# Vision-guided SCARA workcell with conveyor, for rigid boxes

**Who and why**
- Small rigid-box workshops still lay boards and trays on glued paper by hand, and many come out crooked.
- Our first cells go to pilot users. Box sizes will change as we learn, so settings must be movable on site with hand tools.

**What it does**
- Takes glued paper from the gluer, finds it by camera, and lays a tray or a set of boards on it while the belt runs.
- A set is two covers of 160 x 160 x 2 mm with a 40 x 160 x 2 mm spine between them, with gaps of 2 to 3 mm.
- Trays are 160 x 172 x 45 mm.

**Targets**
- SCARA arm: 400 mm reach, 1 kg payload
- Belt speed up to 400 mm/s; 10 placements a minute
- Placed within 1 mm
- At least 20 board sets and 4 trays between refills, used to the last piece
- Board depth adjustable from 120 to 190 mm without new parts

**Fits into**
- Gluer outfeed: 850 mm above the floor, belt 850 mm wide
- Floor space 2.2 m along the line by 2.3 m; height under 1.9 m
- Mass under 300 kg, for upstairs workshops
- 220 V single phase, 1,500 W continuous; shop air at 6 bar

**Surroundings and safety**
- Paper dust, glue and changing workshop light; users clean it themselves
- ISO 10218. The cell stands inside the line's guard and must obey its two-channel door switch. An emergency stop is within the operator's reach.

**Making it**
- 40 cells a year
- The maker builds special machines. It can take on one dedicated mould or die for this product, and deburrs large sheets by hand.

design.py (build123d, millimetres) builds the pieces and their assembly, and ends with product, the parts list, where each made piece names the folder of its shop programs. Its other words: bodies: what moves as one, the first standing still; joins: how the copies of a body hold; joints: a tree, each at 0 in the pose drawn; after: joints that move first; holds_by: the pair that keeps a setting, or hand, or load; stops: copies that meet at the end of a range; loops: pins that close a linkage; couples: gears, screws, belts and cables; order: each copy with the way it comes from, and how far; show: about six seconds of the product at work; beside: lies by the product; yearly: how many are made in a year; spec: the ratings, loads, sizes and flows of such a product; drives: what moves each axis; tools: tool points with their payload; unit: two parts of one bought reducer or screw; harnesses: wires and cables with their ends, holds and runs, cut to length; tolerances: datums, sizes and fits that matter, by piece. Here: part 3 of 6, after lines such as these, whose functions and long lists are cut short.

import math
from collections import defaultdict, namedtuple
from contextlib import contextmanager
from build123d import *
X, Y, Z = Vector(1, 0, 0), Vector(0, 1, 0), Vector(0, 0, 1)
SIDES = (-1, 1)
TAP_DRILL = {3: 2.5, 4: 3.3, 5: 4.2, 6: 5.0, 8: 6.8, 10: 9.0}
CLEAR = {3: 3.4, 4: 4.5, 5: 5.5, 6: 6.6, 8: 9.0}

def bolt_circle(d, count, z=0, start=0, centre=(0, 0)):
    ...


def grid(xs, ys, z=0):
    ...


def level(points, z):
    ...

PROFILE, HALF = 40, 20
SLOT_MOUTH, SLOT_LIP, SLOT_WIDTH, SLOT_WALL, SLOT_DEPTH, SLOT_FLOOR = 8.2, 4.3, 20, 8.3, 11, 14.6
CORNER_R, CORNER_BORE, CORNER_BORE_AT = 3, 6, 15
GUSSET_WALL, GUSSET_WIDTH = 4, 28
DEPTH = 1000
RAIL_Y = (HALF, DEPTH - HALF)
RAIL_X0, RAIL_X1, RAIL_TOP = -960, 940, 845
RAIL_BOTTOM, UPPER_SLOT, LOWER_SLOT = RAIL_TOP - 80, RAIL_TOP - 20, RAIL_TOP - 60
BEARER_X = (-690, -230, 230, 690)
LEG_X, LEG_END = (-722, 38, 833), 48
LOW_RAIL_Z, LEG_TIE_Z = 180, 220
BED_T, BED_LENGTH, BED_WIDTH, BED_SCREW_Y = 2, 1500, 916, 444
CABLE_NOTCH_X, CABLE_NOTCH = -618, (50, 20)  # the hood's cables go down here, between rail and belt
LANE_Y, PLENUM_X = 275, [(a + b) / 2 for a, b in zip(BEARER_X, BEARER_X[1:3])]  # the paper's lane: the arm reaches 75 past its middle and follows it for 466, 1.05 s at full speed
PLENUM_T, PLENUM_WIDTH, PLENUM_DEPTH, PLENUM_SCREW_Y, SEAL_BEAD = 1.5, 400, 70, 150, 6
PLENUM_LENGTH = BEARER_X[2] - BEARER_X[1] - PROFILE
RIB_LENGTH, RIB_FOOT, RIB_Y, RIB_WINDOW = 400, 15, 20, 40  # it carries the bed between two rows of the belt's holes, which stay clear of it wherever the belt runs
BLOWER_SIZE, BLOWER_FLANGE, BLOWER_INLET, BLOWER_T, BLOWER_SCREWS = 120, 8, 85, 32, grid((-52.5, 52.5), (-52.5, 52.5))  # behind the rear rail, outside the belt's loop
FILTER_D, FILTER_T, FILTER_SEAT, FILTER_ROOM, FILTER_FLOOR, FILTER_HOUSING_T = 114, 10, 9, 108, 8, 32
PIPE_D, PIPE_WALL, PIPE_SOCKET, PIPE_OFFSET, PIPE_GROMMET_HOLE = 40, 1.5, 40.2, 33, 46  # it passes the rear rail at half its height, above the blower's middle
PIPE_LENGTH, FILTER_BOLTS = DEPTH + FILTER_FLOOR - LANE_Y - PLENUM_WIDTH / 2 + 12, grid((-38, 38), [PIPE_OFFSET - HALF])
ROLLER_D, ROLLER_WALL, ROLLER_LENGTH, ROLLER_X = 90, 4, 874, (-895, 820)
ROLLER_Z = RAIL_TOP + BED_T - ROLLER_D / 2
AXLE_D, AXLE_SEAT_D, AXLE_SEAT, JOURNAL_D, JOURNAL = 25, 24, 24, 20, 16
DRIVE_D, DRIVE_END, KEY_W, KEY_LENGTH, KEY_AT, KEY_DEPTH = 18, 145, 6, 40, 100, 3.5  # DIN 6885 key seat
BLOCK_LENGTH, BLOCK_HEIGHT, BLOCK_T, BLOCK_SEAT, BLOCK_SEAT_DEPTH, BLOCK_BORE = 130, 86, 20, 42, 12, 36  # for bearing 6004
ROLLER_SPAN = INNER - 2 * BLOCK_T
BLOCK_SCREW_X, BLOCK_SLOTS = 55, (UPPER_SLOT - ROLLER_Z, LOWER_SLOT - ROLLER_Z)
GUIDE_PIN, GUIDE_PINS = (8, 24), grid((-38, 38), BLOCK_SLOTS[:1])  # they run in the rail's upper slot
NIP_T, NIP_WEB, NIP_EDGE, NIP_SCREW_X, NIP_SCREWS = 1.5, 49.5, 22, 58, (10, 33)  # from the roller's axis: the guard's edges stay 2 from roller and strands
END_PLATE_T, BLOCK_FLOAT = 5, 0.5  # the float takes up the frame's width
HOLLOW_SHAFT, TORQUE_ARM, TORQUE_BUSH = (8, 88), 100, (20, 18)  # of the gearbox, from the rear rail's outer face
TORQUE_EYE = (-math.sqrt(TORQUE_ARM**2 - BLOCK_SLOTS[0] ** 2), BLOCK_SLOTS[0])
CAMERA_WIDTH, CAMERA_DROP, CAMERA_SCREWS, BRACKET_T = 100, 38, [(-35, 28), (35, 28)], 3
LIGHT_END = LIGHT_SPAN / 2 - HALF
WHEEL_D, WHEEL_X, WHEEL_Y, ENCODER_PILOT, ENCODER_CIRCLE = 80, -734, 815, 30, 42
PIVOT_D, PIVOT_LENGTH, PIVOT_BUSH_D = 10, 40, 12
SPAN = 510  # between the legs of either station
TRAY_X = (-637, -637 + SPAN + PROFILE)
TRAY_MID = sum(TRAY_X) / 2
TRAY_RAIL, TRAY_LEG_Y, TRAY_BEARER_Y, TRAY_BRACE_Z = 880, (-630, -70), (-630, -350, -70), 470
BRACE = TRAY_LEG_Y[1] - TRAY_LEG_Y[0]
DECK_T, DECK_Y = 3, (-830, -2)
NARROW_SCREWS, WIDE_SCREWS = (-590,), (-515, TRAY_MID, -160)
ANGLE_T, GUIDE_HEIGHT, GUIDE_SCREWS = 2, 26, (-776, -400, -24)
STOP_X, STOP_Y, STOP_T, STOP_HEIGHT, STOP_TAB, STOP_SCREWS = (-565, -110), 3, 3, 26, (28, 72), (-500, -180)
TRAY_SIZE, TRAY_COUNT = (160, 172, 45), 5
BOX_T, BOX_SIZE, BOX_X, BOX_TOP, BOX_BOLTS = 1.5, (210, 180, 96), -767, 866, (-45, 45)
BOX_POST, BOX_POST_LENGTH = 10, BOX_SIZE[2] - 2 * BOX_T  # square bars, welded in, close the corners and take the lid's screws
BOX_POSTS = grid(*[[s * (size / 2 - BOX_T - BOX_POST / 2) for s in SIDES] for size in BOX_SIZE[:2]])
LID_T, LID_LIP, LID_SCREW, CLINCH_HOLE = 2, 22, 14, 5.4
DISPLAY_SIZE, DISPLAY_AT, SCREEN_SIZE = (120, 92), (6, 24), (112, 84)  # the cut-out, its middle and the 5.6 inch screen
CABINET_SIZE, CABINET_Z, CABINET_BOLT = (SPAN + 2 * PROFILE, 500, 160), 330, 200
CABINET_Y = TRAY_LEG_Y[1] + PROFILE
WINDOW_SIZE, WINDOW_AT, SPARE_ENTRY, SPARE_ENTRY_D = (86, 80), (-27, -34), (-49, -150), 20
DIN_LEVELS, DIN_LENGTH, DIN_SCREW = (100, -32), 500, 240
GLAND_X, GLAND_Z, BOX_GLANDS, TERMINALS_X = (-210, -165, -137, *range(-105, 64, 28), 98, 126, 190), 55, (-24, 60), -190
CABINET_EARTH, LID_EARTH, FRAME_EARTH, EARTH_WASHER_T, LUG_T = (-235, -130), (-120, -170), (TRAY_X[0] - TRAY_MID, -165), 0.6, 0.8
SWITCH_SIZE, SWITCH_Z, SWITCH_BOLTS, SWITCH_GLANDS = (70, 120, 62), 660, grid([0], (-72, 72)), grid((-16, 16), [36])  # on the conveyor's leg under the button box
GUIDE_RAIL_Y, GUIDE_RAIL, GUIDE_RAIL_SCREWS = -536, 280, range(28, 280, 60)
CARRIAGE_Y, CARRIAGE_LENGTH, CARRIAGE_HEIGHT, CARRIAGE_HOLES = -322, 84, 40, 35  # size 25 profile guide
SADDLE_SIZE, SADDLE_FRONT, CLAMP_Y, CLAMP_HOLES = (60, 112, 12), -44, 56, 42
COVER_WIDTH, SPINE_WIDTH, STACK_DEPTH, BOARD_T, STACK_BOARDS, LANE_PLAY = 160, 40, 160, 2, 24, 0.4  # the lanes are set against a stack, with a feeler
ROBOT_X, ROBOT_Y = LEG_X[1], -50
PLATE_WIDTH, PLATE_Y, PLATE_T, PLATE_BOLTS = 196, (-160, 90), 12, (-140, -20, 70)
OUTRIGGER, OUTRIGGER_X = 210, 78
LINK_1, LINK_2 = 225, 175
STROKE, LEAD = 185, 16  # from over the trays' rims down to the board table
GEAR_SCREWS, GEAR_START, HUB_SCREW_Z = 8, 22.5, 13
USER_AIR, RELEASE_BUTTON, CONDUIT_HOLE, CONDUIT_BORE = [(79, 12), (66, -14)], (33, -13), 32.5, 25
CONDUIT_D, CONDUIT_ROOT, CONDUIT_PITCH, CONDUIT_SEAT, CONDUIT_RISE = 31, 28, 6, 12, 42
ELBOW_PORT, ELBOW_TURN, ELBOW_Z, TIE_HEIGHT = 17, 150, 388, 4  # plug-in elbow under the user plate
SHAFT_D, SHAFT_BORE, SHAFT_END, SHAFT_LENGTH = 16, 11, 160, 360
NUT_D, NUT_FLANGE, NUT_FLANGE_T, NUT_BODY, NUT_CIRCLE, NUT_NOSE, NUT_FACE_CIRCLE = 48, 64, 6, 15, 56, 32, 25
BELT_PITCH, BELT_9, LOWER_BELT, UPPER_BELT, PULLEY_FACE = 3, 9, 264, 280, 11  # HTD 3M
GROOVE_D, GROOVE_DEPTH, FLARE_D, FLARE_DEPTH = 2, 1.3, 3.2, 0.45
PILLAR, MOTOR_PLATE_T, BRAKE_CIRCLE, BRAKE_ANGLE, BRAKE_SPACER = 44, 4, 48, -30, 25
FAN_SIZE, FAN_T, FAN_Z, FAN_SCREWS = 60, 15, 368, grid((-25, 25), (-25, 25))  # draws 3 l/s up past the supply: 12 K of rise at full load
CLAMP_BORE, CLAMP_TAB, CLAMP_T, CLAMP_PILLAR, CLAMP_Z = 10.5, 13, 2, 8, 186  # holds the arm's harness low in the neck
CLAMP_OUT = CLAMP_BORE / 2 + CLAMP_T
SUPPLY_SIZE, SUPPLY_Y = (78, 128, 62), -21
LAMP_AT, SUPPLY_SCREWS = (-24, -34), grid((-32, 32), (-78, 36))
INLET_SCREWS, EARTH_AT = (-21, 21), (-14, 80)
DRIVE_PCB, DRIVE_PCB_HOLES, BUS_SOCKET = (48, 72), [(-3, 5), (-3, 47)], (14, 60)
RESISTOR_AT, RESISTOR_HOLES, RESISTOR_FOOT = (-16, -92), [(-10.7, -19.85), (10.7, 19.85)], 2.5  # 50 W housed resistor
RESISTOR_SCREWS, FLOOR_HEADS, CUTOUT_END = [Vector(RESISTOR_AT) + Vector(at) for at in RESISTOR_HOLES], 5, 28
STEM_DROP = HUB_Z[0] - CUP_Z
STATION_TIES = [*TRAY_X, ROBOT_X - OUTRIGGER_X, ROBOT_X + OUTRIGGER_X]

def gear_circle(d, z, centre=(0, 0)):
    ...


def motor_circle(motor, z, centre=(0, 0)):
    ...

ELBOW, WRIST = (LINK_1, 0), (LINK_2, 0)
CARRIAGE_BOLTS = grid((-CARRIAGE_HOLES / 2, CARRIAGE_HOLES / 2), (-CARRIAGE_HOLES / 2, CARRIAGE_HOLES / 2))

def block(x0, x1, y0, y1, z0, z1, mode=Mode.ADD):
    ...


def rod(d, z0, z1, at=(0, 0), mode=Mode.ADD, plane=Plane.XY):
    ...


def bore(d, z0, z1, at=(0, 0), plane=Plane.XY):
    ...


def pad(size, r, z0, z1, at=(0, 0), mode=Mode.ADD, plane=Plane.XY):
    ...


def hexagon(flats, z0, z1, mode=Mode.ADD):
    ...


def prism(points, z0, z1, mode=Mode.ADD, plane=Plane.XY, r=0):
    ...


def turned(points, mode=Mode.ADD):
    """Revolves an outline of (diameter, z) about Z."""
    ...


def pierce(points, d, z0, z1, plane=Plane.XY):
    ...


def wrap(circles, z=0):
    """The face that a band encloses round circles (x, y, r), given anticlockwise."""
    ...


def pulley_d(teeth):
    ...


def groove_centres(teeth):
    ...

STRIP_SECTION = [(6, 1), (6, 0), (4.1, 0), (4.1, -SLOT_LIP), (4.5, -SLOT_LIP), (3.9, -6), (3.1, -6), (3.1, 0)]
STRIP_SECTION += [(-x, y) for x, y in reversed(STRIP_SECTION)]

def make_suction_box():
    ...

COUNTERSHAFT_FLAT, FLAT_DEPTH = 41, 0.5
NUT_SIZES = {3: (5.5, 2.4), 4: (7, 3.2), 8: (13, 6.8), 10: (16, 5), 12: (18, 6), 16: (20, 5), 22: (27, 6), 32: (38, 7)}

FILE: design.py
def make_gusset():
    w, t = GUSSET_WIDTH / 2, GUSSET_WALL
    with BuildPart() as p:
        prism([(0, 0), (PROFILE, 0), (PROFILE, t), (t, PROFILE), (0, PROFILE)], -w, w)
        block(t, PROFILE, t, PROFILE, 3 - w, w - 3, Mode.SUBTRACT)
        bore(CLEAR[6], -t, 0, (HALF, 0), Plane.XZ)
        bore(CLEAR[6], 0, t, (HALF, 0), Plane.YZ)
    return p.part


FOOT_ENGAGED = 22


def make_foot(leg_end):
    with BuildPart() as p:
        turned([(0, 0), (78, 0), (78, 7), (70, 11), (30, 19), (24, 25), (8, 25), (8, leg_end + FOOT_ENGAGED), (0, leg_end + FOOT_ENGAGED)])
        hexagon(13, 25, 32)
    return p.part


def make_end_cap():
    with BuildPart() as p:
        pad((PROFILE, PROFILE), CORNER_R, 0, 3)
        rod(TAP_DRILL[8] + 0.08, -10, 0)
    return p.part


def make_ring(outside, inside, width):
    with BuildPart() as p:
        rod(outside, 0, width)
        bore(inside, 0, width)
    return p.part


def make_belt(wheels, thickness, width):
    """An endless belt round wheels (x, y, diameter); teeth and suction holes are left off"""
    with BuildPart() as p:
        extrude(wrap([(x, y, d / 2 + thickness) for x, y, d in wheels]), width / 2, both=True)
        extrude(wrap([(x, y, d / 2) for x, y, d in wheels]), width / 2, both=True, mode=Mode.SUBTRACT)
    return p.part


def make_key():
    with BuildPart() as p:
        with BuildSketch(Plane((DRIVE_D / 2 - KEY_DEPTH, 0, KEY_AT), Z, X)):
            SlotOverall(KEY_LENGTH, KEY_W)
        extrude(amount=KEY_W)
    return p.part


def make_gearmotor():
    """It rides on the drive shaft, and only its torque arm is fast to the rail; z is the output axis, the motor hangs along -y"""
    with BuildPart() as p:
        extrude(wrap([(0, 0, 44), (*TORQUE_EYE, 13)], 12), 4, dir=Z)
        rod(26, 2, 16, TORQUE_EYE)
        for at in bolt_circle(75, 4, 0, 45):
            rod(10, 8, 12, at)
        pad((94, 100), 10, 16, 86, (0, -5))
        rod(56, -40, 70, (-40, 70), plane=Plane.XZ)
        rod(118, 70, 270, (-40, 70), plane=Plane.XZ)
        block(10, 55, -180, -100, 35, 105)
        rod(20, 180, 200, (35, 70), plane=Plane.XZ)  # the terminal box's cable gland
        bore(30.2, 0, 100)
        bore(56.2, 34.9, 67.1)
        bore(TORQUE_BUSH[0], 0, TORQUE_BUSH[1], TORQUE_EYE)
    return p.part


def make_gearmotor_shaft():
    with BuildPart() as p:
        rod(30, *HOLLOW_SHAFT)
        rod(56, 35, 67)
        bore(DRIVE_D, *HOLLOW_SHAFT)
        block(0, DRIVE_D / 2 + 2.8, -KEY_W / 2, KEY_W / 2, *HOLLOW_SHAFT, Mode.SUBTRACT)
    return p.part


def make_torque_bush():
    d, length = TORQUE_BUSH
    with BuildPart() as p:
        rod(12, 0, length)
        rod(d + 0.05, 2, length - 2)
        bore(6.2, 0, length)
    return p.part


def make_pin(d, length):
    with BuildPart() as p:
        turned([(0, 0), (d - 1.6, 0), (d, 0.8), (d, length - 0.8), (d - 1.6, length), (0, length)])
    return p.part


def make_blower():
    """Hangs by its inlet face, z = 0, and blows along -x through a guard."""
    with BuildPart() as p:
        pad((BLOWER_SIZE, BLOWER_SIZE), 5, -BLOWER_FLANGE, 0)
        for inset, mode in ((0, Mode.ADD), (2, Mode.SUBTRACT)):
            rod(116 - 2 * inset, inset - BLOWER_T, -inset, mode=mode)
            block(-BLOWER_SIZE / 2, 0, inset, 47 - inset, inset - BLOWER_T, -inset, mode)
        for y in range(7, 42, 7):
            block(-BLOWER_SIZE / 2, 2 - BLOWER_SIZE / 2, y + 1, y + 3, -BLOWER_T, 0)
        bore(BLOWER_INLET, -2, 0)
        rod(40, 2 - BLOWER_T, -10)
        with Locations((0, 0, 15 - BLOWER_T)), PolarLocations(44, 18):
            Box(10, 1.5, 26)
        pierce(BLOWER_SCREWS, CLEAR[4], -BLOWER_FLANGE, 0)
    return p.part


def make_box_seal():
    """A bead of sealant round the suction box's rim, against the bed, and down its four open corners."""
    x, y, box = PLENUM_LENGTH / 2, PLENUM_WIDTH / 2, make_suction_box()
    with BuildPart() as p:
        block(-x, x, -y, y, PLENUM_DEPTH - SEAL_BEAD, PLENUM_DEPTH)
        block(SEAL_BEAD - x, x - SEAL_BEAD, SEAL_BEAD - y, y - SEAL_BEAD, 0, PLENUM_DEPTH, Mode.SUBTRACT)
        with GridLocations(2 * x - SEAL_BEAD, 2 * y - SEAL_BEAD, 2, 2):
            Box(SEAL_BEAD, SEAL_BEAD, PLENUM_DEPTH, align=(Align.CENTER, Align.CENTER, Align.MIN))
        add(box, mode=Mode.SUBTRACT)
    return p.part


def make_shoulder_screw():
    """z = 0 is the end of its shoulder."""
    with BuildPart() as p:
        turned([(0, -13), (8, -13), (8, 0), (PIVOT_D, 0), (PIVOT_D, PIVOT_LENGTH), (16, PIVOT_LENGTH), (16, PIVOT_LENGTH + 7), (0, PIVOT_LENGTH + 7)])
        hexagon(5, PIVOT_LENGTH + 3, PIVOT_LENGTH + 7, Mode.SUBTRACT)
    return p.part


def make_knob(d, m, length):
    with BuildPart() as p:
        turned([(0, -length), (m, -length), (m, 0), (0.4 * d, 0), (0.4 * d, 0.24 * d), (d, 0.36 * d), (d, 0.56 * d), (0.8 * d, 0.64 * d), (0, 0.64 * d)])
        pierce(bolt_circle(1.16 * d, 7), 0.3 * d, 0, d)
    return p.part


def make_camera():
    """Hangs from z = 0; the lens goes into a C-mount, 1 inch x 32. The sensor's long side lies across the belt: its field there is 935 x 780."""
    with BuildPart() as p:
        pad((CAMERA_WIDTH, 46), 3, -52, 0)
        pierce([(x, 0) for x, y in CAMERA_SCREWS], 4, -8, 0)
        bore(25.4, -52, -46)
        block(-34, 34, -23, -21, -3, 0, Mode.SUBTRACT)
        pierce(grid((-44, 44), [-45]), 4, 21.5, 23, Plane.XZ)  # the case's sunk screws
    return p.part


def make_lens():
    with BuildPart() as p:
        turned([(0, 4), (25.4, 4), (25.4, 0), (54, 0), (54, -12), (57, -12), (57, -32), (50, -32), (46, -27), (0, -29)])
    return p.part


def make_light_bar():
    """Shines along z; a screw in each end clamps it to its bracket at any tilt."""
    with BuildPart() as p:
        block(-LIGHT_END, LIGHT_END, -15, 15, -9, 9)
        pad((2 * LIGHT_END - 20, 22), 2, 8, 9, mode=Mode.SUBTRACT)
        for s in SIDES:
            bore(6, s * (LIGHT_END - 12), s * LIGHT_END, plane=Plane.YZ)
    return p.part


ENCODER_LENGTH, WHEEL_WIDTH, WHEEL_SEATS = 44, 14, (-12, 54)


def make_encoder():
    with BuildPart() as p:
        rod(50, 0, ENCODER_LENGTH)
        rod(ENCODER_PILOT, -BRACKET_T, 0)
        bore(10.1, -BRACKET_T, ENCODER_LENGTH)
        bore(20, 10, 30)
        pierce(bolt_circle(ENCODER_CIRCLE, 3, 0, 90), 3, 0, 7)
    return p.part


def make_encoder_shaft():
    with BuildPart() as p:
        rod(10, WHEEL_SEATS[0] - 22, WHEEL_SEATS[1] + 22)
        rod(19.8, 10.1, 29.9)
    return p.part


def make_measuring_wheel():
    with BuildPart() as p:
        turned([(10, 0), (22, 0), (22, 12), (60, 12), (60, 8), (68, 8), (68, 22), (60, 22), (60, 18), (22, 18), (22, 22), (10, 22)])
        bore(4, 0, 11, (0, 4), Plane.YZ)
    return p.part


def make_proximity_sensor():
    with BuildPart() as p:
        turned([(0, -22), (12, -22), (12, 50), (8, 56), (8, 68), (0, 68)])
    return p.part


def make_panel_unit(outline):
    with BuildPart() as p:
        turned([(0, outline[0][1]), *outline, (0, outline[-1][1])])
    return p.part


PUSH_BUTTON = [(20, -42), (20, -16), (22, -16), (22, 0), (29, 0), (29, 3), (28, 4), (28, 13), (26, 15), (23.4, 15), (23.4, 8)]  # with the well that its cap goes down in
BUTTON_CAP = [(10, 8), (10, 12), (23, 12), (23, 16.5), (21, 17.5)]
MUSHROOM_HEAD = [(18, 8), (18, 20), (34, 20), (38, 22), (38, 30), (35, 32), (24, 33.5)]
STATUS_LAMP = [(14, -20), (14, -12), (16, -12), (16, 0), (26, 0), (26, 6), (24, 6), (24, 15), (19, 21), (9, 24)]
RELEASE_SWITCH = [(10, -18), (10, -10), (12, -10), (12, 0), (16, 0), (16, 2), (9, 2), (9, 4)]
PENDANT_SOCKET = [(20, -20), (20, -10), (22, -10), (22, 0), (32, 0), (32, 3), (22, 3), (22, 14)]
STOP_SOCKET = [(10, -14), (10, -10), (12, -10), (12, 0), (17, 0), (17, 4), (13, 4), (13, 12)]
BULKHEAD = [(10, -16), (10, -10), (12, -10), (12, 0), (16, 0), (16, 5), (12, 5), (12, 11), (10, 11), (10, 13)]
GLAND = [(16, -8), (16, 0), (21, 0), (21, 3.5), (15, 3.5), (15, 5.5), (21, 5.5), (21, 19), (15, 25)]
PIVOT_BUSH = [(PIVOT_BUSH_D - 0.6, -9), (PIVOT_BUSH_D + 0.05, -8.5), (PIVOT_BUSH_D + 0.05, 0), (18, 0), (18, 1)]

BLIND_GROMMET = [(SPARE_ENTRY_D - 3, -5), (SPARE_ENTRY_D + 1.2, -BOX_T), (SPARE_ENTRY_D, -BOX_T), (SPARE_ENTRY_D, 0), (25, 0), (24, 1.5)]
PIPE_GROMMET = [(PIPE_GROMMET_HOLE - 2, -5), (PIPE_GROMMET_HOLE + 1.2, -PLENUM_T), (PIPE_GROMMET_HOLE, -PLENUM_T), (PIPE_GROMMET_HOLE, 0), (52, 0), (51, 3)]


def make_bypass_plug():
    """Screws onto the pendant socket by its fluted ring; z = 0 is the plate."""
    with BuildPart() as p:
        turned([(22, 3), (30, 3), (30, 17), (26, 17), (26, 19), (28, 19), (28, 38), (24, 40), (18, 40), (18, 39), (0, 39), (0, 15), (22, 15)])
        pierce(bolt_circle(32, 12), 4, 3, 17)
    return p.part


def make_fitting(outline, passage):
    with BuildPart() as p:
        turned([(passage, outline[0][1]), *outline, (passage, outline[-1][1])])
    return p.part


def make_conduit_fitting():
    with BuildPart() as p:
        turned([(CONDUIT_BORE, -12), (32, -12), (32, 0), (44, 0), (44, 8), (33.1, 8), (33.1, 5.05), (38.1, 5.05), (38.1, 0.95), (CONDUIT_BORE, 0.95)])
    return p.part


def make_conduit_swivel():
    """Turns in the fitting, on the joint's axis, so that the conduit goes round with the inner arm."""
    catch = CONDUIT_SEAT + CONDUIT_PITCH / 2 + 0.1  # behind the conduit's first rib
    socket = [(CONDUIT_D + 0.2, 32), (CONDUIT_D + 0.2, catch + 2), (CONDUIT_D - 1, catch), (CONDUIT_D + 0.2, catch), (CONDUIT_D + 0.2, CONDUIT_SEAT)]
    with BuildPart() as p:
        turned([(CONDUIT_BORE, 1), (38, 1), (38, 5), (33, 5), (33, 9), (42, 9), (42, 28), (36, 32), *socket, (CONDUIT_BORE, CONDUIT_SEAT)])
    return p.part


def make_conduit():
    """An arch from the shoulder's axis to the elbow's; z counts from where it begins to bend."""
    r = LINK_1 / 2
    ribs, rib = round(math.pi * r / CONDUIT_PITCH), make_ring(CONDUIT_D, CONDUIT_ROOT - 1, CONDUIT_PITCH / 2)
    with BuildPart() as p:
        with BuildSketch():
            Circle(CONDUIT_ROOT / 2)
            Circle(CONDUIT_BORE / 2, mode=Mode.SUBTRACT)
        revolve(axis=Axis((r, 0, 0), Y), revolution_arc=180)
        for at in ((0, 0), ELBOW):
            rod(CONDUIT_ROOT, -CONDUIT_RISE, 0, at)
            bore(CONDUIT_BORE, -CONDUIT_RISE, 0, at)
        straight = [Pos(x, 0, z) for x in (0, LINK_1) for z in range(-CONDUIT_RISE, 0, CONDUIT_PITCH)]
        with Locations(*straight, *[Pos(r, 0) * Rot(0, 180 * (k + 0.25) / ribs, 0) * Pos(-r, 0) for k in range(ribs)]):
            add(rib)
    return p.part


def make_air_elbow():
    with BuildPart() as p:
        rod(6, 0, 16)
        rod(10.5, -5, ELBOW_PORT, plane=Plane.YZ)
        bore(4, 0, 16)
        bore(4, -2, ELBOW_PORT, plane=Plane.YZ)
    return p.part


def make_tie_mount():
    with BuildPart() as p:
        pad((13, 13), 1, 0, 1.2)
        block(-3, 3, -2.5, 2.5, 1.2, TIE_HEIGHT)
        block(-1.6, 1.6, -2.5, 2.5, 1.2, 2.8, Mode.SUBTRACT)
    return p.part


def make_warning_sign():
    with BuildPart() as p:
        prism(bolt_circle(34, 3, start=90), 0, 0.2, r=2)
    return p.part


def make_slot_tie_mount():
    with BuildPart() as p:
        add(make_tie_mount())
        prism(STRIP_SECTION, -5, 5, plane=Plane.YZ)
    return p.part


def make_display():
    with BuildPart() as p:
        pad((DISPLAY_SIZE[0] + 16, DISPLAY_SIZE[1] + 16), 4, 0, 6)
        chamfer(p.edges().group_by(Axis.Z)[-1], 1.5)
        pad(SCREEN_SIZE, 1, 4, 6, mode=Mode.SUBTRACT)
        pad((DISPLAY_SIZE[0] - 0.4, DISPLAY_SIZE[1] - 0.4), 2, -28, 0)
        for s in SIDES:
            x = s * DISPLAY_SIZE[0] / 2
            block(x - s * 1.4, x - s * 3.4, -9, 9, -20, -0.5, Mode.SUBTRACT)
            prism([(x - s * 0.5, -LID_T), (x + s * 0.5, -LID_T), (x - s * 0.5, -LID_T - 6)], -6, 6, plane=Plane.XZ)
    return p.part


def make_display_screen():
    with BuildPart() as p:
        pad(SCREEN_SIZE, 1, 4, 5.2)
    return p.part


DIN_HEIGHT = 7.5


def make_din_rail():
    hat = [(13.5, 0), (13.5, 6.5), (17.5, 6.5), (17.5, DIN_HEIGHT), (12.5, DIN_HEIGHT), (12.5, 1)]
    with BuildPart() as p:
        prism(hat + [(-y, z) for y, z in reversed(hat)], -DIN_LENGTH / 2, DIN_LENGTH / 2, plane=Plane.YZ)
        pierce(grid(range(-DIN_SCREW, DIN_SCREW + 1, 24), [0]), 5, 0, 1)
    return p.part


def make_din_unit(width, height, depth):
    """Clips on a 35 mm rail whose crown is z = 0."""
    with BuildPart() as p:
        block(-width / 2, width / 2, -height / 2, height / 2, -4, depth - 12)
        block(-width / 2, width / 2, -22, 22, depth - 12, depth)
        block(-width, width, -17.5, 17.5, -1, 0, Mode.SUBTRACT)
        block(-width, width, -17, 17, -4, -1, Mode.SUBTRACT)
    return p.part


def make_main_switch():
    """y is up; the glands point down."""
    w, h, depth = SWITCH_SIZE
    with BuildPart() as p:
        pad((w, h), 6, 0, depth)
        pad((24, h + 44), 4, 0, 3)
        rod(52, depth, depth + 6)
        pad((12, 46), 4, depth + 6, depth + 22)
        bore(7, -6, 6, (-12, depth + 14), Plane.YZ)  # for a padlock
        for at in SWITCH_GLANDS:
            rod(20, h / 2, h / 2 + 20, at, plane=Plane.XZ)
        pierce(SWITCH_BOLTS, CLEAR[6], 0, 3)
    return p.part


PC_SIZE = (180, 430, 390)


def make_vision_pc():
    w, d, h = PC_SIZE
    with BuildPart() as p:
        block(-w / 2, w / 2, 0, d, 0, h)
        fillet(p.edges().group_by(Axis.Y)[0].sort_by(Axis.Z)[1:], 10)
        pad((130, 16), 1, 0, 3, (0, 361), plane=Plane.XZ)  # the disc drive's tray and its button
        pad((16, 5), 1, 0, 4, (52, 343), plane=Plane.XZ)
    return p.part


def make_pc_front():
    top = PC_SIZE[2] - 6
    with BuildPart() as p:
        prism([(-62, 28), (62, 28), (82, 240), (82, top), (-82, top), (-82, 240)], 0, 6, plane=Plane.XZ, r=6)
        for z, size, floor in ((354, (148, 41), 0), (311, (148, 41), 0), (272, (148, 26), 3)):
            pad(size, 2, floor, 6, (0, z), Mode.SUBTRACT, Plane.XZ)
        for z in (267, 277):
            pad((12, 4), 1, 3, 5, (50, z), plane=Plane.XZ)  # lamps
        with BuildSketch(Plane.XZ.offset(6)):  # the band that carries ports and buttons
            with BuildLine():
                Polyline((-78, 226), (-78, 254), (78, 254), (78, 226))
                ThreePointArc((78, 226), (0, 206), (-78, 226))
            make_face()
        extrude(amount=2)
        pad((92, 12), 3, 4, 8, (-24, 243), Mode.SUBTRACT, Plane.XZ)
        pad((38, 14), 6, 8, 10, (-26, 226), plane=Plane.XZ)
        rod(14, 8, 10, (8, 224), plane=Plane.XZ)
        bore(4, 5, 8, (-56, 224), Plane.XZ)
        for z in (48, 72, 96):
            pad((114, 14), 5, 6, 11, (0, z), plane=Plane.XZ)
        rod(28, 6, 10, (0, 170), plane=Plane.XZ)
        pad((60, 9), 4, 6, 8, (0, 170), plane=Plane.XZ)
    return p.part


STRIP_SIZE, STRIP_SOCKETS = (54, 320, 38), (50, 120, 190, 245)


def make_socket_strip():
    w, d, h = STRIP_SIZE
    with BuildPart() as p:
        pad((w, d), 8, 0, h, (0, d / 2))
        fillet(p.edges().group_by(Axis.Z)[-1], 4)
        pierce(grid([0], STRIP_SOCKETS), 36, h - 15, h)
        pad((20, 32), 3, h, h + 4, (0, 292))
        block(-w / 2, w / 2, 16, 17, h - 0.6, h, Mode.SUBTRACT)  # the end cap's seam
    return p.part


def make_mains_plug():
    with BuildPart() as p:
        turned([(0, -15), (36, -15), (36, 0), (44, 0), (44, 16), (36, 22), (0, 22)])
        rod(13, -36, 0, (0, 10), plane=Plane.YZ)
    return p.part


def make_air_unit():
    """Filter regulator, valve and ejector on one back plate; y is up."""
    with BuildPart() as p:
        block(-18, 18, -110, 110, 0, 3)
        block(-20, 20, 15, 60, 3, 46)
        rod(32, -88, -60, (0, 25), plane=Plane.XZ)
        rod(36, -15, 35, (0, 25), plane=Plane.XZ)
        block(-16, 16, -88, -40, 3, 44)
        pierce([(0, -100), (0, 100)], CLEAR[6], 0, 3)
    return p.part


def make_tray():
    with BuildPart() as p:
        Box(*TRAY_SIZE, align=(Align.CENTER, Align.CENTER, Align.MIN))
        offset(amount=-1.5, openings=p.faces().sort_by(Axis.Z)[-1])
    return p.part


def make_stack(width):
    with BuildPart() as p:
        Box(width, STACK_DEPTH, STACK_BOARDS * BOARD_T, align=(Align.CENTER, Align.MAX, Align.MIN))
    return p.part


GUIDE_SEAT = 13
GUIDE_SECTION = [(11.5, 0), (11.5, 8), (8.5, 11), (8.5, 14), (11.5, 17), (11.5, 22)]


def guide_section(play):
    return [(x + play, z + play * (z > 20)) for x, z in GUIDE_SECTION] + [(-x - play, z + play * (z > 20)) for x, z in reversed(GUIDE_SECTION)]


def make_guide_rail():
    with BuildPart() as p:
        prism(guide_section(0), -GUIDE_RAIL, 0, plane=Plane.XZ)
        pierce(grid([0], GUIDE_RAIL_SCREWS), 7, 0, 22)
        pierce(grid([0], GUIDE_RAIL_SCREWS), 11, GUIDE_SEAT, 22)
    return p.part


def make_carriage():
    with BuildPart() as p:
        block(-24, 24, -29, 29, 5.5, CARRIAGE_HEIGHT)
        block(-23, 23, -CARRIAGE_LENGTH / 2, CARRIAGE_LENGTH / 2, 5.5, CARRIAGE_HEIGHT - 2)
        prism(guide_section(0.05), -50, 50, Mode.SUBTRACT, Plane.XZ)
        pierce(CARRIAGE_BOLTS, 6, CARRIAGE_HEIGHT - 9, CARRIAGE_HEIGHT)
    return p.part


def make_rail_clamp():
    with BuildPart() as p:
        block(-28, 28, -10, 10, 5.5, CARRIAGE_HEIGHT)
        prism(guide_section(0.05), -50, 50, Mode.SUBTRACT, Plane.XZ)
        pierce(grid((-CLAMP_HOLES / 2, CLAMP_HOLES / 2), [0]), 6, CARRIAGE_HEIGHT - 9, CARRIAGE_HEIGHT)
        bore(6, -28, 0, (0, 12.5), Plane.YZ)
    return p.part


def make_thumb_screw():
    with BuildPart() as p:
        turned([(0, 0), (2.6, 0), (2.6, 2), (6, 4), (6, 24), (18, 24), (18, 32), (0, 32)])
    return p.part


BUFFER_D, LARGE_BUFFER_D, BUFFER_HEIGHT = 14, 30, 10


def make_buffer(d):
    with BuildPart() as p:
        turned([(0, -8), (6, -8), (6, 0), (d, 0), (d, BUFFER_HEIGHT), (0, BUFFER_HEIGHT)])
    return p.part


def make_o_ring():
    with BuildPart() as p:
        Torus(19.75, 0.75)
    return p.part


def make_pillar(m, length, stud):
    with BuildPart() as p:
        hexagon(NUT_SIZES[m][0], 0, length)
        rod(m, -stud, 0)
        bore(m, max(length - 10, 0.4), length)
    return p.part


def board_studs(motor):
    return [Vector(0, motor.frame / 2, motor.board + y) for x, y in DRIVE_PCB_HOLES]


def make_motor(motor):
    """Stator, bearings and encoder in their case; z = 0 is the flange's face, and the shaft points down."""
    with BuildPart() as p:
        pad((motor.frame, motor.frame), motor.frame / 10, 0, motor.length - 20)
        pad((motor.frame - 2, motor.frame - 2), 8, motor.length - 20, motor.length)
        with BuildSketch(Plane.XY.offset(motor.flange)):
            with PolarLocations(motor.circle / 2 + 5, 4, 45):
                SlotCenterToCenter(10, 9)
        extrude(amount=motor.length, mode=Mode.SUBTRACT)
        rod(motor.pilot - 0.02, -3, 0)
        pierce(motor_circle(motor, 0), CLEAR[4], 0, motor.flange)
        bore(motor.shaft + 0.1, -3, motor.length - 8)
        bore(0.58 * motor.frame, 10, motor.length - 28)
        pierce([(at.X, at.Z) for at in board_studs(motor)], 3, -motor.frame / 2, 5 - motor.frame / 2, Plane.XZ)
    return p.part


def make_rotor(motor, shaft):
    with BuildPart() as p:
        rod(motor.shaft, -shaft, motor.length - 9)
        rod(0.58 * motor.frame - 0.8, 10.1, motor.length - 28.1)
        block(motor.shaft / 2 - FLAT_DEPTH, motor.shaft, -motor.shaft, motor.shaft, -shaft, -5, Mode.SUBTRACT)
    return p.part


def make_flexspline(gear):
    """Hat-shaped flexspline with the crossed roller bearing's outer ring."""
    race, mid = gear.output + 0.1, gear.ring / 2
    with BuildPart() as p:
        turned([(gear.flex - 1.4, 0), (gear.d - 1, 0), (gear.d - 0.02, 0.5), (gear.d - 0.02, gear.ring), (race, gear.ring), (race, mid + 3), (race - 6, mid), (race, mid - 3),
                (race, 0.8), (gear.flex, 0.8), (gear.flex, gear.length - 2), (gear.flex - 1.4, gear.length - 2)])
        pierce(gear_circle(gear.outer_circle, 0), CLEAR[gear.screw], 0, gear.ring)
    return p.part


def make_ring_gear(gear):
    """Circular spline with the crossed roller bearing's inner ring."""
    d, mid = gear.output - 0.02, gear.ring / 2
    with BuildPart() as p:
        turned([(gear.flex + 3, 1.5), (d, 1.5), (d, mid - 3), (d - 6, mid), (d, mid + 3), (d, gear.length - 0.5), (d - 1, gear.length), (gear.flex + 0.2, gear.length),
                (gear.flex + 0.2, gear.length - 12), (gear.flex + 3, gear.length - 12)])
        pierce(gear_circle(gear.inner_circle, 0), gear.screw, gear.length - 10, gear.length)
    return p.part


def make_wave_generator(gear):
    cam = gear.flex - 1.6
    with BuildPart() as p:
        turned([(gear.shaft, 3), (gear.hub, 3), (gear.hub, gear.length - 11), (cam, gear.length - 11), (cam, gear.length - 3), (gear.shaft, gear.length - 3)])
        bore(4, 0, gear.hub, (0, HUB_SCREW_Z), Plane.YZ)
    return p.part


def make_shaft():
    with BuildPart() as p:
        turned([(SHAFT_BORE, 0), (SHAFT_D - 1, 0), (SHAFT_D, 0.5), (SHAFT_D, SHAFT_LENGTH - 0.5), (SHAFT_D - 1, SHAFT_LENGTH), (SHAFT_BORE, SHAFT_LENGTH)])
        for z in range(SHAFT_LENGTH, 64, -LEAD):
            with BuildSketch(Plane((0, 0, z), X, Z.rotate(Axis.X, 24))) as groove:
                Circle(SHAFT_D)
                Ellipse(7.2, 7.9, mode=Mode.SUBTRACT)
            extrude(amount=1.1, both=True, mode=Mode.SUBTRACT)
        pierce(bolt_circle(SHAFT_D + 1.2, 3, 0, 60), 2.4, 56, SHAFT_LENGTH)
    return p.part


def make_nut_bearing():
    """Flanged outer ring of either nut; the flange stands on z = 0."""
    with BuildPart() as p:
        turned([(NUT_NOSE + 0.1, -NUT_BODY), (NUT_D - 1, -NUT_BODY), (NUT_D - 0.02, 0.5 - NUT_BODY), (NUT_D - 0.02, 0), (NUT_FLANGE, 0), (NUT_FLANGE, NUT_FLANGE_T), (NUT_NOSE + 0.1, NUT_FLANGE_T),
                (NUT_NOSE + 0.1, 2), (40.1, 2), (40.1, -11), (NUT_NOSE + 0.1, -11)])
        pierce(bolt_circle(NUT_CIRCLE, 6, 0, 30), CLEAR[4], 0, NUT_FLANGE_T)
    return p.part


def make_ball_nut(z0, z1):
    """In the frame of its outer ring; the pulley goes on the end at z0."""
    with BuildPart() as p:
        rod(NUT_NOSE - 0.02, z0, z1)
        rod(40, -10.95, 1.95)
        bore(SHAFT_D + 0.06, z0, z1)
        pierce(bolt_circle(NUT_FACE_CIRCLE, 4), 3, z0, z0 + 8)
    return p.part


COLLAR_SCREW = (11.5, 4)


def make_collar(d, height):
    with BuildPart() as p:
        rod(d, 0, height)
        bore(SHAFT_D, 0, height)
        block(0, d, -0.75, 0.75, 0, height, Mode.SUBTRACT)
        for size, y0, y1 in ((4, 0, d), (CLEAR[4], -d, 0), (7.4, -d, -COLLAR_SCREW[1])):
            bore(size, y0, y1, (COLLAR_SCREW[0], height / 2), Plane.XZ)
    return p.part


PULLEY_HUB_SCREW = 9


def make_stock_pulley(teeth, nose=0):
    """The belt's middle is z = 0, the hub above it."""
    with BuildPart() as p:
        rod(pulley_d(teeth), -PULLEY_FACE / 2, PULLEY_FACE / 2)
        pierce(groove_centres(teeth), GROOVE_D, -PULLEY_FACE / 2, PULLEY_FACE / 2)
        if not nose:
            for s in SIDES:
                rod(pulley_d(teeth) + 4, s * 4.9, s * PULLEY_FACE / 2)
        rod(18, PULLEY_FACE / 2, 12.5)
        if nose:
            rod(11, 12.5, nose)
        bore(8, -20, 20)
        bore(4, 0, 10, (0, PULLEY_HUB_SCREW), Plane.YZ)
    return p.part


def make_brake():
    """Hangs by two ears whose upper face is z = 0."""
    with BuildPart() as p:
        rod(36, -15, 0)
        with BuildSketch():
            SlotCenterToCenter(BRAKE_CIRCLE, 8, rotation=BRAKE_ANGLE)
        extrude(amount=-3)
        bore(18.2, -15, 0)
        pierce(bolt_circle(BRAKE_CIRCLE, 2, 0, BRAKE_ANGLE), CLEAR[3], -3, 0)
    return p.part


def make_brake_hub():
    with BuildPart() as p:
        rod(18, -12, 5.2)
        bore(8, -12, 6)
        bore(4, 0, 10, (0, 2.6), Plane.YZ)
    return p.part


def make_arm_supply():
    with BuildPart() as p:
        pad(SUPPLY_SIZE[:2], 2, 0, SUPPLY_SIZE[2], (0, SUPPLY_Y))
        with BuildSketch(Plane.XY.offset(SUPPLY_SIZE[2])), Locations((0, SUPPLY_Y + 32)), PolarLocations(16, 12):  # its fan blows up, toward the tower's
            SlotOverall(16, 3.5)
        extrude(amount=-1, mode=Mode.SUBTRACT)
        for y in range(-50, 0, 10):
            block(-28, 28, SUPPLY_Y + y - 2, SUPPLY_Y + y + 2, SUPPLY_SIZE[2] - 1, SUPPLY_SIZE[2], Mode.SUBTRACT)
        pierce(SUPPLY_SCREWS, 3, 0, 7)
    return p.part


def make_tower_fan():
    """Blows toward z = 0."""
    with BuildPart() as p:
        pad((FAN_SIZE, FAN_SIZE), 4, 0, FAN_T)
        bore(FAN_SIZE - 3, 0, FAN_T)
        rod(24, 0, FAN_T - 1)
        with Locations((0, 0, 1)), PolarLocations(20, 4, 45):
            Box(20, 2.5, 2)
        with Locations((0, 0, FAN_T / 2 + 1)), PolarLocations(19, 7):
            Box(16, 1, 12, rotation=(45, 0, 0))
        pierce(FAN_SCREWS, CLEAR[3], 0, FAN_T)
    return p.part


def make_harness_clamp():
    """The origin is under its screw; the harness runs along y."""
    with BuildPart() as p:
        block(-CLAMP_TAB, 5, -6, 6, 0, CLAMP_T)
        rod(2 * CLAMP_OUT - 0.4, -7, 7, (-CLAMP_TAB, CLAMP_OUT), plane=Plane.XZ)
        bore(CLAMP_BORE + 0.1, -7, 7, (-CLAMP_TAB, CLAMP_OUT), Plane.XZ)
        fillet(p.edges().filter_by(GeomType.CIRCLE).filter_by(lambda e: e.radius < CLAMP_OUT - 1), 1.2)  # the cushion's lips
        bore(CLEAR[4], 0, CLAMP_T)
    return p.part


def make_thermal_cutout():
    """Its lug goes under a screw of the braking resistor, and its body lies along the resistor's flank."""
    with BuildPart() as p:
        block(-3.5, 3.7, -4, 10, 0, LUG_T)
        block(-1.3, 3.7, 8, CUTOUT_END, 0, 9)
        bore(3.2, 0, LUG_T)
    return p.part


def make_braking_resistor():
    with BuildPart() as p:
        block(-7, 7, -24.5, 24.5, 0, 15)
        for x, y in RESISTOR_HOLES:
            block(0, math.copysign(14, x), y - 4.5, y + 4.5, 0, RESISTOR_FOOT)
        pierce(RESISTOR_HOLES, 3.2, 0, RESISTOR_FOOT)
    return p.part


def make_mains_inlet():
    with BuildPart() as p:
        pad((38, 56), 3, 0, 26)
        pad((25, 23), 2, -22, 0)
        pierce(grid([0], INLET_SCREWS), 3, 0, 8)
    return p.part


def make_cup_stem():
    """z = 0 is the gripper bar's upper face."""
    nipple = [(3, 15), (6, 15), (6, 21), (13, 21), (13, 28), (8, 28)]  # from the cup's lip
    with BuildPart() as p:
        turned([*[(d, z - STEM_DROP) for d, z in nipple], (8, -14), (10, -14), (10, 22), (6, 22), (6, 36), (8.6, 36), (8.6, 46), (3, 46)])
    return p.part


def make_suction_cup():
    with BuildPart() as p:
        turned([(6, 21), (13, 21), (13, 15), (18, 11), (13, 7), (20, 0), (18, 0), (10, 7), (15, 11), (10, 15), (6, 15)])
    return p.part


# ======== where each copy stands, on which body, and in what order it is fitted
places, bodies, joins, order = defaultdict(list), defaultdict(list, frame=[]), [], []
bench = {"base": Location(), "body": "frame", "steps": order}
FLIP = Rot(180, 0, 0)


def facing(origin, z=Z, x=None):
    return Plane(Vector(origin), x or (Y if abs(z.X) > 0.9 else X), z).location


def point(p):
    return (bench["base"] * Pos(Vector(p))).position


def way(v):
    return [round(c, 6) for c in point(v) - point((0, 0, 0))]


@contextmanager
def on(body=None, base=Location(), group=None):
    """What is fitted inside belongs to that body, is placed from that base, and may be built aside as a group."""
    before = dict(bench)
    bench.update(base=bench["base"] * base, body=body or bench["body"], steps=[] if group else bench["steps"])
    yield
    if group:
        before["steps"].append({"group": group, "steps": bench["steps"]})
    bench.update(before)


def copy_of(name, place=Location(), body=None):
    places[name].append(bench["base"] * place)
    bodies[body or bench["body"]].append(f"{name}-{len(places[name])}")
    return f"{name}-{len(places[name])}"


def step(copies, comes=None, travel=60, **more):
    bench["steps"].append({"put": copies, **({"from": way(comes), "travel": travel} if comes else {}), **more})
    return copies


def fit(name, place=Location(), comes=None, travel=60, body=None, **more):
    return step([copy_of(name, place, body)], comes, travel, **more)[0]


def fit_all(name, points, normal, travel=None, body=None):
    """Screws, nuts and the like, which come in against their own z."""
    return step([copy_of(name, facing(p, normal), body) for p in points], normal, travel or float(name.rpartition("x")[2]) + 1)


def slot_nuts(points, normal, slot, m=6, travel=10):
    for p in points:
        fit(f"Hammer nut M{m}", facing(p, normal, normal.cross(slot)), normal, travel, turn={"at": point(p), "axis": way(normal), "angle": 90})


def on_slot(name, place, points, normal, slot, thickness, screw="Button screw M6x12", travel=10):
    """A piece that is screwed to hammer nuts at points on a profile's face."""
    slot_nuts(points, normal, slot, int(screw.partition(" M")[2][0]))
    copy = fit(name, place, normal, travel)
    fit_all(screw, [Vector(p) + normal * thickness for p in points], normal)
    return copy


def gusset(corner, u, v, slot_v=None):
    corner = Vector(corner)
    slot_nuts([corner + u * HALF], v, u, travel=50)
    slot_nuts([corner + v * HALF], u, slot_v or v, travel=50)
    fit("Gusset", facing(corner, u.cross(v), u), (u + v).normalized(), 20)
    fit_all("Button screw M6x12", [corner + u * HALF + v * GUSSET_WALL], v, 50)
    fit_all("Button screw M6x12", [corner + v * HALF + u * GUSSET_WALL], u, 50)


def through_bolts(ends, outward, reach=PROFILE):
    """Bolts into the tapped ends of members, through the profile that each butts on."""
    fit_all("Button screw M8x50" if reach == PROFILE else "Cap screw M8x90", [Vector(p) + outward * (reach - SLOT_DEPTH) for p in ends], outward, reach + 60)


def members(name, starts, along, x, comes=None, travel=60):
    return step([copy_of(name, facing(p, along, x)) for p in starts], comes, travel)


def strip(host, start, along, normal, length):
    """start lies on the host's core line."""
    joins.append([fit(f"Slot strip {length:g}", facing(Vector(start) + normal * HALF, along, normal.cross(along)), normal, 10), host, "snap"])


def feet(name, points):
    fit_all("Nut M8", points, -Z, 10)
    step([copy_of(name, Pos(p.X, p.Y, 0)) for p in points], -Z, FOOT_ENGAGED + 2)


def in_panel(name, points, normal, thickness, nut, travel=45):
    copies = fit_all(name, points, normal, travel)
    fit_all(nut, [Vector(p) - normal * thickness for p in points], -normal, travel)
    return copies


def gland(at, normal, small):
    return in_panel("Small cable gland" if small else "Cable gland", [at], normal, BOX_T, "Lock nut M16", 12)[0]


def conduit_fitting(z, thickness):
    step([copy_of("Conduit fitting", Pos(0, 0, z)), copy_of("Conduit swivel", Pos(0, 0, z), "conduit")], Z, 15)
    fit_all("Lock nut M32", [(0, 0, z - thickness)], -Z, 15)


def tie_mount(host, at, normal, along):
    joins.append([fit("Tie mount", facing(at, normal, along), normal, 20), host, "glue"])
    return joins[-1][0]


def hold(at, along, **how):
    return {"at": point(at), "along": way(along.normalized()), **how}


def slot_ties(host, points, normal, along, d, slot=None, travel=20):
    """Snaps tie mounts into a profile's slot, and gives the holds of a cable on them."""
    mounts = step([copy_of("Slot tie mount", facing(p, normal, slot or along)) for p in points], normal, travel)
    joins.extend([mount, host, "snap"] for mount in mounts)
    return [hold(Vector(p) + normal * (TIE_HEIGHT + d / 2), along, tie=mount) for p, mount in zip(points, mounts)]


def stuck_ties(host, points, normal, along, d):
    return [hold(Vector(p) + normal * (TIE_HEIGHT + d / 2), along, tie=tie_mount(host, p, normal, along)) for p in points]


def earth_stud(at, normal, thickness):
    """A screw that a lock washer and a nut bond to the sheet; gives it, and the face where a second nut clamps the lug."""
    lug = Vector(at) + normal * (EARTH_WASHER_T + NUT_SIZES[4][1])
    screw = fit_all("Earth stud", [Vector(at) - normal * thickness], -normal, 13)[0]
    fit_all("Earth lock washer", [at], normal, 12)
    fit_all("Nut M4", [Vector(at) + normal * EARTH_WASHER_T], normal, 12)
    fit_all("Nut M4", [lug + normal * LUG_T], normal, 12)
    return screw, lug


def set_screw(flat, z, centre=(0, 0), body=None):
    fit_all("Set screw M4x5", [Vector(centre) + Vector(flat + 5, 0, z)], X, body=body)


# ---- conveyor
RAIL_MID = RAIL_TOP - PROFILE
front_rail = members("Front conveyor rail", [(RAIL_X0, HALF, RAIL_MID)], X, Y)[0]
members("Cross member", grid(BEARER_X, [PROFILE], UPPER_SLOT), Y, X, Y)
through_bolts(grid(BEARER_X, [PROFILE], UPPER_SLOT), -Y)
block_bolts = {  # x, z; the take-up's clamp screws stand beyond the idler, outside the belt's loop, and have no thread lock
    "Cap screw M6x30": [(ROLLER_X[0] - BLOCK_SCREW_X, UPPER_SLOT), (ROLLER_X[0] + BLOCK_SCREW_X, LOWER_SLOT)],
    "Button screw M6x30": [(ROLLER_X[1] + BLOCK_SCREW_X, z) for z in (UPPER_SLOT, LOWER_SLOT)],
}
for kind, x, (screw, spots) in zip(("drive", "idler"), ROLLER_X, block_bolts.items()):
    body = f"{kind} roller"
    ends = [facing((x, DEPTH / 2 + s * ROLLER_SPAN / 2, ROLLER_Z), Y * s, X * s) for s in SIDES]
    hub_seats = [facing((x, DEPTH / 2 + s * ROLLER_LENGTH / 2, ROLLER_Z), Y * -s) for s in SIDES]
    with on(body, group=body):
        tube = fit("Roller tube", hub_seats[0])
        hubs = [fit("Roller hub", hub_seats[0], -Y, 25)]
        shaft = fit(f"{kind.title()} shaft", ends[1], Y, ROLLER_SPAN + 2 * JOURNAL)
        hubs.append(fit("Roller hub", hub_seats[1], Y, DRIVE_END + 30))
        joins += [[hub, other, "press"] for hub in hubs for other in (tube, shaft)]
        for end in ends:
            with on(base=end):
                rings = step([copy_of("Roller bearing inner ring"), copy_of("Roller bearing outer ring", body="frame")], Z, DRIVE_END + 5)
                with on("frame", Pos(0, 0, BLOCK_T) * FLIP):
                    housing = fit("Bearing block", comes=-Z, travel=DRIVE_END + 5)
                    joins += [[pin, housing, "press"] for pin in fit_all("Guide pin", level(GUIDE_PINS, BLOCK_T), -Z, 25)]
                joins += [[rings[0], shaft, "press"], [rings[1], housing, "press"]]
        inward = math.copysign(1, -x)
        with on("frame", facing((x + inward * NIP_WEB, DEPTH / 2, ROLLER_Z), X * -inward, Y * -inward)):
            fit("Nip guard", comes=-Z)
            for s in SIDES:
                fit_all("Button screw M4x8", grid([s * (ROLLER_SPAN / 2 - NIP_T)], NIP_SCREWS, NIP_WEB - NIP_SCREW_X), X * -s)
    bolts = [Vector(u, PROFILE, z) for u, z in spots]
    slot_nuts(bolts, Y, X)
    step([f"@{body}"], Y, 30)
    fit_all(screw, [p + Y * BLOCK_T for p in bolts], Y)
bolts = [Vector(x, DEPTH - PROFILE, z) for spots in block_bolts.values() for x, z in spots]
with on(group="rear rail"):
    members("Rear conveyor rail", [(RAIL_X0, RAIL_Y[1], RAIL_MID)], X, Y)
    slot_nuts(bolts, -Y, X)
step(["@rear rail"], Y, DRIVE_END)
through_bolts(grid(BEARER_X, [DEPTH - PROFILE], UPPER_SLOT), Y)
for screw, spots in block_bolts.items():
    fit_all(screw, [(x, DEPTH - PROFILE - BLOCK_T, z) for x, z in spots], -Y)
conveyor_legs = members("Conveyor leg", grid(LEG_X, RAIL_Y, LEG_END), Z, X, -Z, 10)
through_bolts(grid(LEG_X, RAIL_Y, RAIL_BOTTOM), Z, 2 * PROFILE)
members("Cross member", grid(LEG_X, [PROFILE], LEG_TIE_Z), Y, X, X)
members("Low rail", grid([LEG_X[1] + HALF], RAIL_Y, LOW_RAIL_Z), X, Y, Y)
for s, y, x in zip(SIDES, (PROFILE, DEPTH - PROFILE), (LEG_X[1] + HALF, LEG_X[2] - HALF)):
    through_bolts(grid(LEG_X, [y], LEG_TIE_Z), Y * s)
    through_bolts(grid([x], RAIL_Y, LOW_RAIL_Z), X * s)
feet("Levelling foot", grid(LEG_X, RAIL_Y, LEG_END))
strip(conveyor_legs[4], (LEG_X[2], HALF, LEG_END), Z, -Y, RAIL_BOTTOM - LEG_END)
for z in (UPPER_SLOT, LOWER_SLOT):
    strip(front_rail, (RAIL_X1 - 180, HALF, z), X, -Y, 180)
for s, y in zip(SIDES, RAIL_Y):
    fit("Tension plate", facing((RAIL_X1 + END_PLATE_T * (s > 0), y, RAIL_MID), X * -s, Y * -s), X)
    fit_all("Cap screw M8x25", [(RAIL_X1 + END_PLATE_T, y, z) for z in (UPPER_SLOT, LOWER_SLOT)], X)
    fit_all("Tension knob", [(RAIL_X1 + END_PLATE_T, y - s * (HALF + BLOCK_T / 2), ROLLER_Z)], X, 72)
fit("Key", facing((ROLLER_X[0], DEPTH - PROFILE - BLOCK_T, ROLLER_Z), Y), X, 10, "drive roller")
GEARMOTOR = facing((ROLLER_X[0], DEPTH, ROLLER_Z), Y, -X)
with on(base=GEARMOTOR):
    slot_nuts([TORQUE_EYE], Z, X)
    with on(group="gearmotor"):
        gearbox = step([copy_of("Gearmotor"), copy_of("Gearmotor shaft", Rot(0, 0, 180), "drive roller")])[0]
        joins.append([fit("Torque arm bush", Pos(*TORQUE_EYE), Z, 20), gearbox, "press"])
    step(["@gearmotor"], Z, 100)
    fit_all("Cap screw M6x25", [(*TORQUE_EYE, TORQUE_BUSH[1])], Z)
    fit_all("Shaft end washer", [Z * HOLLOW_SHAFT[1]], Z, 10, "drive roller")
    fit_all("Cap screw M6x16", [Z * (HOLLOW_SHAFT[1] + 2)], Z, body="drive roller")

# ---- the arm's pedestal
members("Outrigger", grid(STATION_TIES[2:], [-OUTRIGGER], UPPER_SLOT), Y, X, -Y)
through_bolts(grid(STATION_TIES[2:], [0], UPPER_SLOT), Y)
for x in STATION_TIES[2:]:
    gusset((x, 0, RAIL_MID), -Y, -Z, X)
with on(base=Pos(ROBOT_X, ROBOT_Y, RAIL_TOP)):
    slot_nuts(grid((-OUTRIGGER_X, OUTRIGGER_X), PLATE_BOLTS[2:]), Z, X)
    on_slot("Robot plate", Location(), grid((-OUTRIGGER_X, OUTRIGGER_X), PLATE_BOLTS[:2]), Z, Y, PLATE_T, "Cap screw M6x20")
    fit_all("Cap screw M6x20", grid((-OUTRIGGER_X, OUTRIGGER_X), PLATE_BOLTS[2:], PLATE_T), Z)
AIR_UNIT = facing((LEG_X[1] + HALF, HALF, 590), X, Y)
with on(base=AIR_UNIT):
    on_slot("Air unit", Location(), [(0, -100, 0), (0, 100, 0)], Z, Y, 3)

# ---- tray station
CABINET = facing((TRAY_MID, CABINET_Y, CABINET_Z), Y, -X)
DIN_UNITS = {  # x, width, height, depth
    "Cell supply": (-217, 54, 90, 100), "Blower contactor": (-170, 30, 90, 70), "Strobe controller": (-137, 30, 90, 75),
    "PLC": (-21, 196, 90, 75), "Safety relay": (112, 50, 90, 110), "Inverter": (190, 72, 130, 125),
}
DIN_SEATS = (BOX_T, BOX_T + NUT_SIZES[4][1])  # the lower rail stands on nuts, over the window's pane

with on(group="tray station"):
    left, right = TRAY_X
    tray_rails = members("Tray rail", [(left, -TRAY_RAIL, UPPER_SLOT)], Y, X)
    members("Deck bearer", grid([left + HALF], TRAY_BEARER_Y, UPPER_SLOT), X, Y, X)
    tray_rails = tray_rails + members("Tray rail", [(right, -TRAY_RAIL, UPPER_SLOT)], Y, X, X)
    tray_legs = [members("Tray leg", grid(TRAY_X, [y], LEG_END), Z, X * -s, -Z, 10) for s, y in zip(SIDES, TRAY_LEG_Y)]
    through_bolts(grid(TRAY_X, [y + s * HALF for y in TRAY_LEG_Y for s in SIDES], RAIL_MID), Z)
    brace_y = (TRAY_LEG_Y[0] - HALF, TRAY_LEG_Y[1] + HALF)
    cross_rails = members("Station rail", grid([left + HALF], brace_y, TRAY_BRACE_Z), X, Y, -Y)
    for s, x in zip(SIDES, (left + HALF, right - HALF)):
        through_bolts(grid([x], TRAY_BEARER_Y, UPPER_SLOT) + grid([x], brace_y, TRAY_BRACE_Z), X * s)
    middle = members("Station brace", [(TRAY_MID, TRAY_LEG_Y[0], TRAY_BRACE_Z)], Y, X, Z)[0]
    side_rails = members("Tray side rail", grid(TRAY_X, [TRAY_LEG_Y[0] + PROFILE], TRAY_BRACE_Z), Y, X, X)
    for s, y in zip(SIDES, TRAY_LEG_Y):
        through_bolts([(TRAY_MID, y, TRAY_BRACE_Z)], Y * s)
        for x in TRAY_X:
            gusset((x, y - s * PROFILE, TRAY_BRACE_Z - HALF), Y * -s, -Z)
    feet("Levelling foot", grid(TRAY_X, brace_y, LEG_END))
    for leg, x in zip(tray_legs[0], TRAY_X):
        strip(leg, (x, brace_y[0], LEG_END), Z, -Y, RAIL_MID - LEG_END)
    for normal in (Z, -Y):
        strip(cross_rails[0], (left + HALF, brace_y[0], TRAY_BRACE_Z), X, normal, SPAN)
    for name, xs in (("Narrow deck", NARROW_SCREWS), ("Wide deck", WIDE_SCREWS)):
        on_slot(name, Pos(0, 0, RAIL_TOP), grid(xs, TRAY_LEG_Y, RAIL_TOP), Z, X, DECK_T, "Countersunk screw M4x12")
    on_slot("Tray guide", Pos(right, 0, RAIL_TOP), grid([right], GUIDE_SCREWS, RAIL_TOP), Z, Y, ANGLE_T, "Cap screw M6x12")
    with on(base=CABINET):
        slot_nuts([FRAME_EARTH], Z, Y, 4)
        on_slot("Cabinet", Location(), grid([x - TRAY_MID for x in TRAY_X], (-CABINET_BOLT, CABINET_BOLT)), Z, Y, BOX_T)
        joins.append([fit("Window pane", Pos(*WINDOW_AT, BOX_T), Z, 170), "Cabinet-1", "glue"])  # the lower rail backs it against a push
        joins.append([fit_all("Blind grommet", [SPARE_ENTRY], -Z, 10)[0], "Cabinet-1", "snap"])
        din_rails = []
        for y, z, screw in zip(DIN_LEVELS, DIN_SEATS, ("Button screw M4x8", "Button screw M4x10")):
            ends = grid((-DIN_SCREW, DIN_SCREW), [y])
            fit_all(screw, ends, -Z)
            if z > BOX_T:
                fit_all("Nut M4", level(ends, BOX_T), Z, 10)
            din_rails += fit_all("DIN rail", [(0, y, z)], Z, 170)
            fit_all("Nut M4", level(ends, z + 1), Z, 10)
        cabinet_stud, cabinet_lug = earth_stud((*CABINET_EARTH, BOX_T), Z, BOX_T)
        fit_all("Earth lock washer", [(*FRAME_EARTH, BOX_T)], Z, 12)
        frame_stud = fit_all("Earth stud", [(*FRAME_EARTH, BOX_T + EARTH_WASHER_T + LUG_T)], Z, 13)[0]
        for name, size in DIN_UNITS.items():
            joins.append([fit(name, Pos(size[0], DIN_LEVELS[0], BOX_T + DIN_HEIGHT), Z, 170), din_rails[0], "snap"])
        joins.append([fit("Terminal block", Pos(TERMINALS_X, DIN_LEVELS[1], DIN_SEATS[1] + DIN_HEIGHT), Z, 170), din_rails[1], "snap"])
        glands = [gland((x, CABINET_SIZE[1] / 2, GLAND_Z), Y, k not in (1, 4, 8, 13)) for k, x in enumerate(GLAND_X, 1)]
step(["@tray station"], -Y, 200)
through_bolts(grid(TRAY_X, [0], UPPER_SLOT), Y)
for normal in (Z, X):
    strip(middle, (TRAY_MID, TRAY_LEG_Y[0], TRAY_BRACE_Z), Y, normal, BRACE)
    strip(side_rails[0], (left, TRAY_LEG_Y[0] + PROFILE, TRAY_BRACE_Z), Y, normal, BRACE - 2 * PROFILE)
strip(tray_rails[0], (left, -TRAY_RAIL, UPPER_SLOT), Y, Z, TRAY_RAIL)
on_slot("Tray stop", Pos(0, 0, RAIL_TOP), grid(STOP_SCREWS, [HALF], RAIL_TOP), Z, X, STOP_T)
TRAY_LINE = TRAY_X[1] - HALF - TRAY_SIZE[0] / 2 - 1
BUTTON_BOX = Pos(BOX_X, -BOX_SIZE[1] / 2, BOX_TOP - BOX_SIZE[2])
box_bolts = grid([BOX_X + x for x in BOX_BOLTS], [0], UPPER_SLOT)
slot_nuts(box_bolts, -Y, X)
with on(base=BUTTON_BOX, group="button box"):
    button_box = fit("Button box")
    joins += [[post, button_box, "weld"] for post in fit_all("Box corner post", level(BOX_POSTS, BOX_SIZE[2] - BOX_POST_LENGTH), Z, BOX_SIZE[2])]
step(["@button box"], -Y, 10)
fit_all("Button screw M6x12", [p - Y * BOX_T for p in box_bolts], -Y)
with on(base=BUTTON_BOX):
    glands += [gland((x, 0, 0), -Z, x > 0) for x in BOX_GLANDS]

# ---- suction boxes, bed and belt
PLENUMS = [Pos(x, LANE_Y, RAIL_TOP - PLENUM_DEPTH) for x in PLENUM_X]
FILTERS = [facing((x, DEPTH, RAIL_MID - PIPE_OFFSET), Y, -X) for x in PLENUM_X]
plenum_bolts = [grid([s * PLENUM_LENGTH / 2], (-PLENUM_SCREW_Y, PLENUM_SCREW_Y), PLENUM_DEPTH - HALF) for s in SIDES]
for k, (plenum, filter_place) in enumerate(zip(PLENUMS, FILTERS), 1):
    with on(base=plenum):
        for s, bolts in zip(SIDES, plenum_bolts):
            slot_nuts(bolts, X * -s, Y)
        with on(group=f"suction box {k}"):
            suction_box = fit("Suction box")
            joins.append([fit("Bed rib", Pos(0, RIB_Y, PLENUM_T), Z, PLENUM_DEPTH), suction_box, "weld"])  # spot-welded by its foot
        step([f"@suction box {k}"], Z, 80)
        for s, bolts in zip(SIDES, plenum_bolts):
            fit_all("Button screw M6x12", [p - X * s * PLENUM_T for p in bolts], X * -s)
        joins.append([fit_all("Pipe grommet", [(0, PLENUM_WIDTH / 2, PLENUM_DEPTH - PROFILE)], Y, 10)[0], suction_box, "snap"])
        joins.append([fit("Box seal", in_place="poured"), suction_box, "glue"])
    with on(base=filter_place):
        slot_nuts(FILTER_BOLTS, Z, X)
        with on(group=f"suction duct {k}"):
            housing = fit("Filter housing")
            joins.append([fit("Suction pipe", Pos(0, PIPE_OFFSET, FILTER_FLOOR - PIPE_LENGTH), -Z, 10), housing, "glue"])
        step([f"@suction duct {k}"], Z, PIPE_LENGTH)
        fit_all("Cap screw M6x16", level(FILTER_BOLTS, FILTER_FLOOR), Z, 45)
        fit("Filter pad", Pos(0, 0, FILTER_HOUSING_T - FILTER_SEAT), Z, 12)
        fit("Suction blower", Pos(0, 0, FILTER_HOUSING_T) * Rot(0, 0, 90) * FLIP, Z, 10)  # it blows downward, and comes off by its plug and these four screws
        fit_all("Button screw M4x16", level(BLOWER_SCREWS, FILTER_HOUSING_T + BLOWER_FLANGE), Z)
notch_tie = slot_ties(front_rail, [(CABLE_NOTCH_X, PROFILE, LOWER_SLOT)], Y, Z, 8, X)  # cables pass the belt's edge tied to the rail, 23 clear of it
on_slot("Bed", Pos(0, DEPTH / 2, RAIL_TOP), grid(BEARER_X, [DEPTH / 2 + s * BED_SCREW_Y for s in SIDES], RAIL_TOP), Z, Y, BED_T)
fit("Conveyor belt", facing((0, DEPTH / 2, ROLLER_Z), Y), in_place="wound")  # it is laid round the rollers and hot-spliced
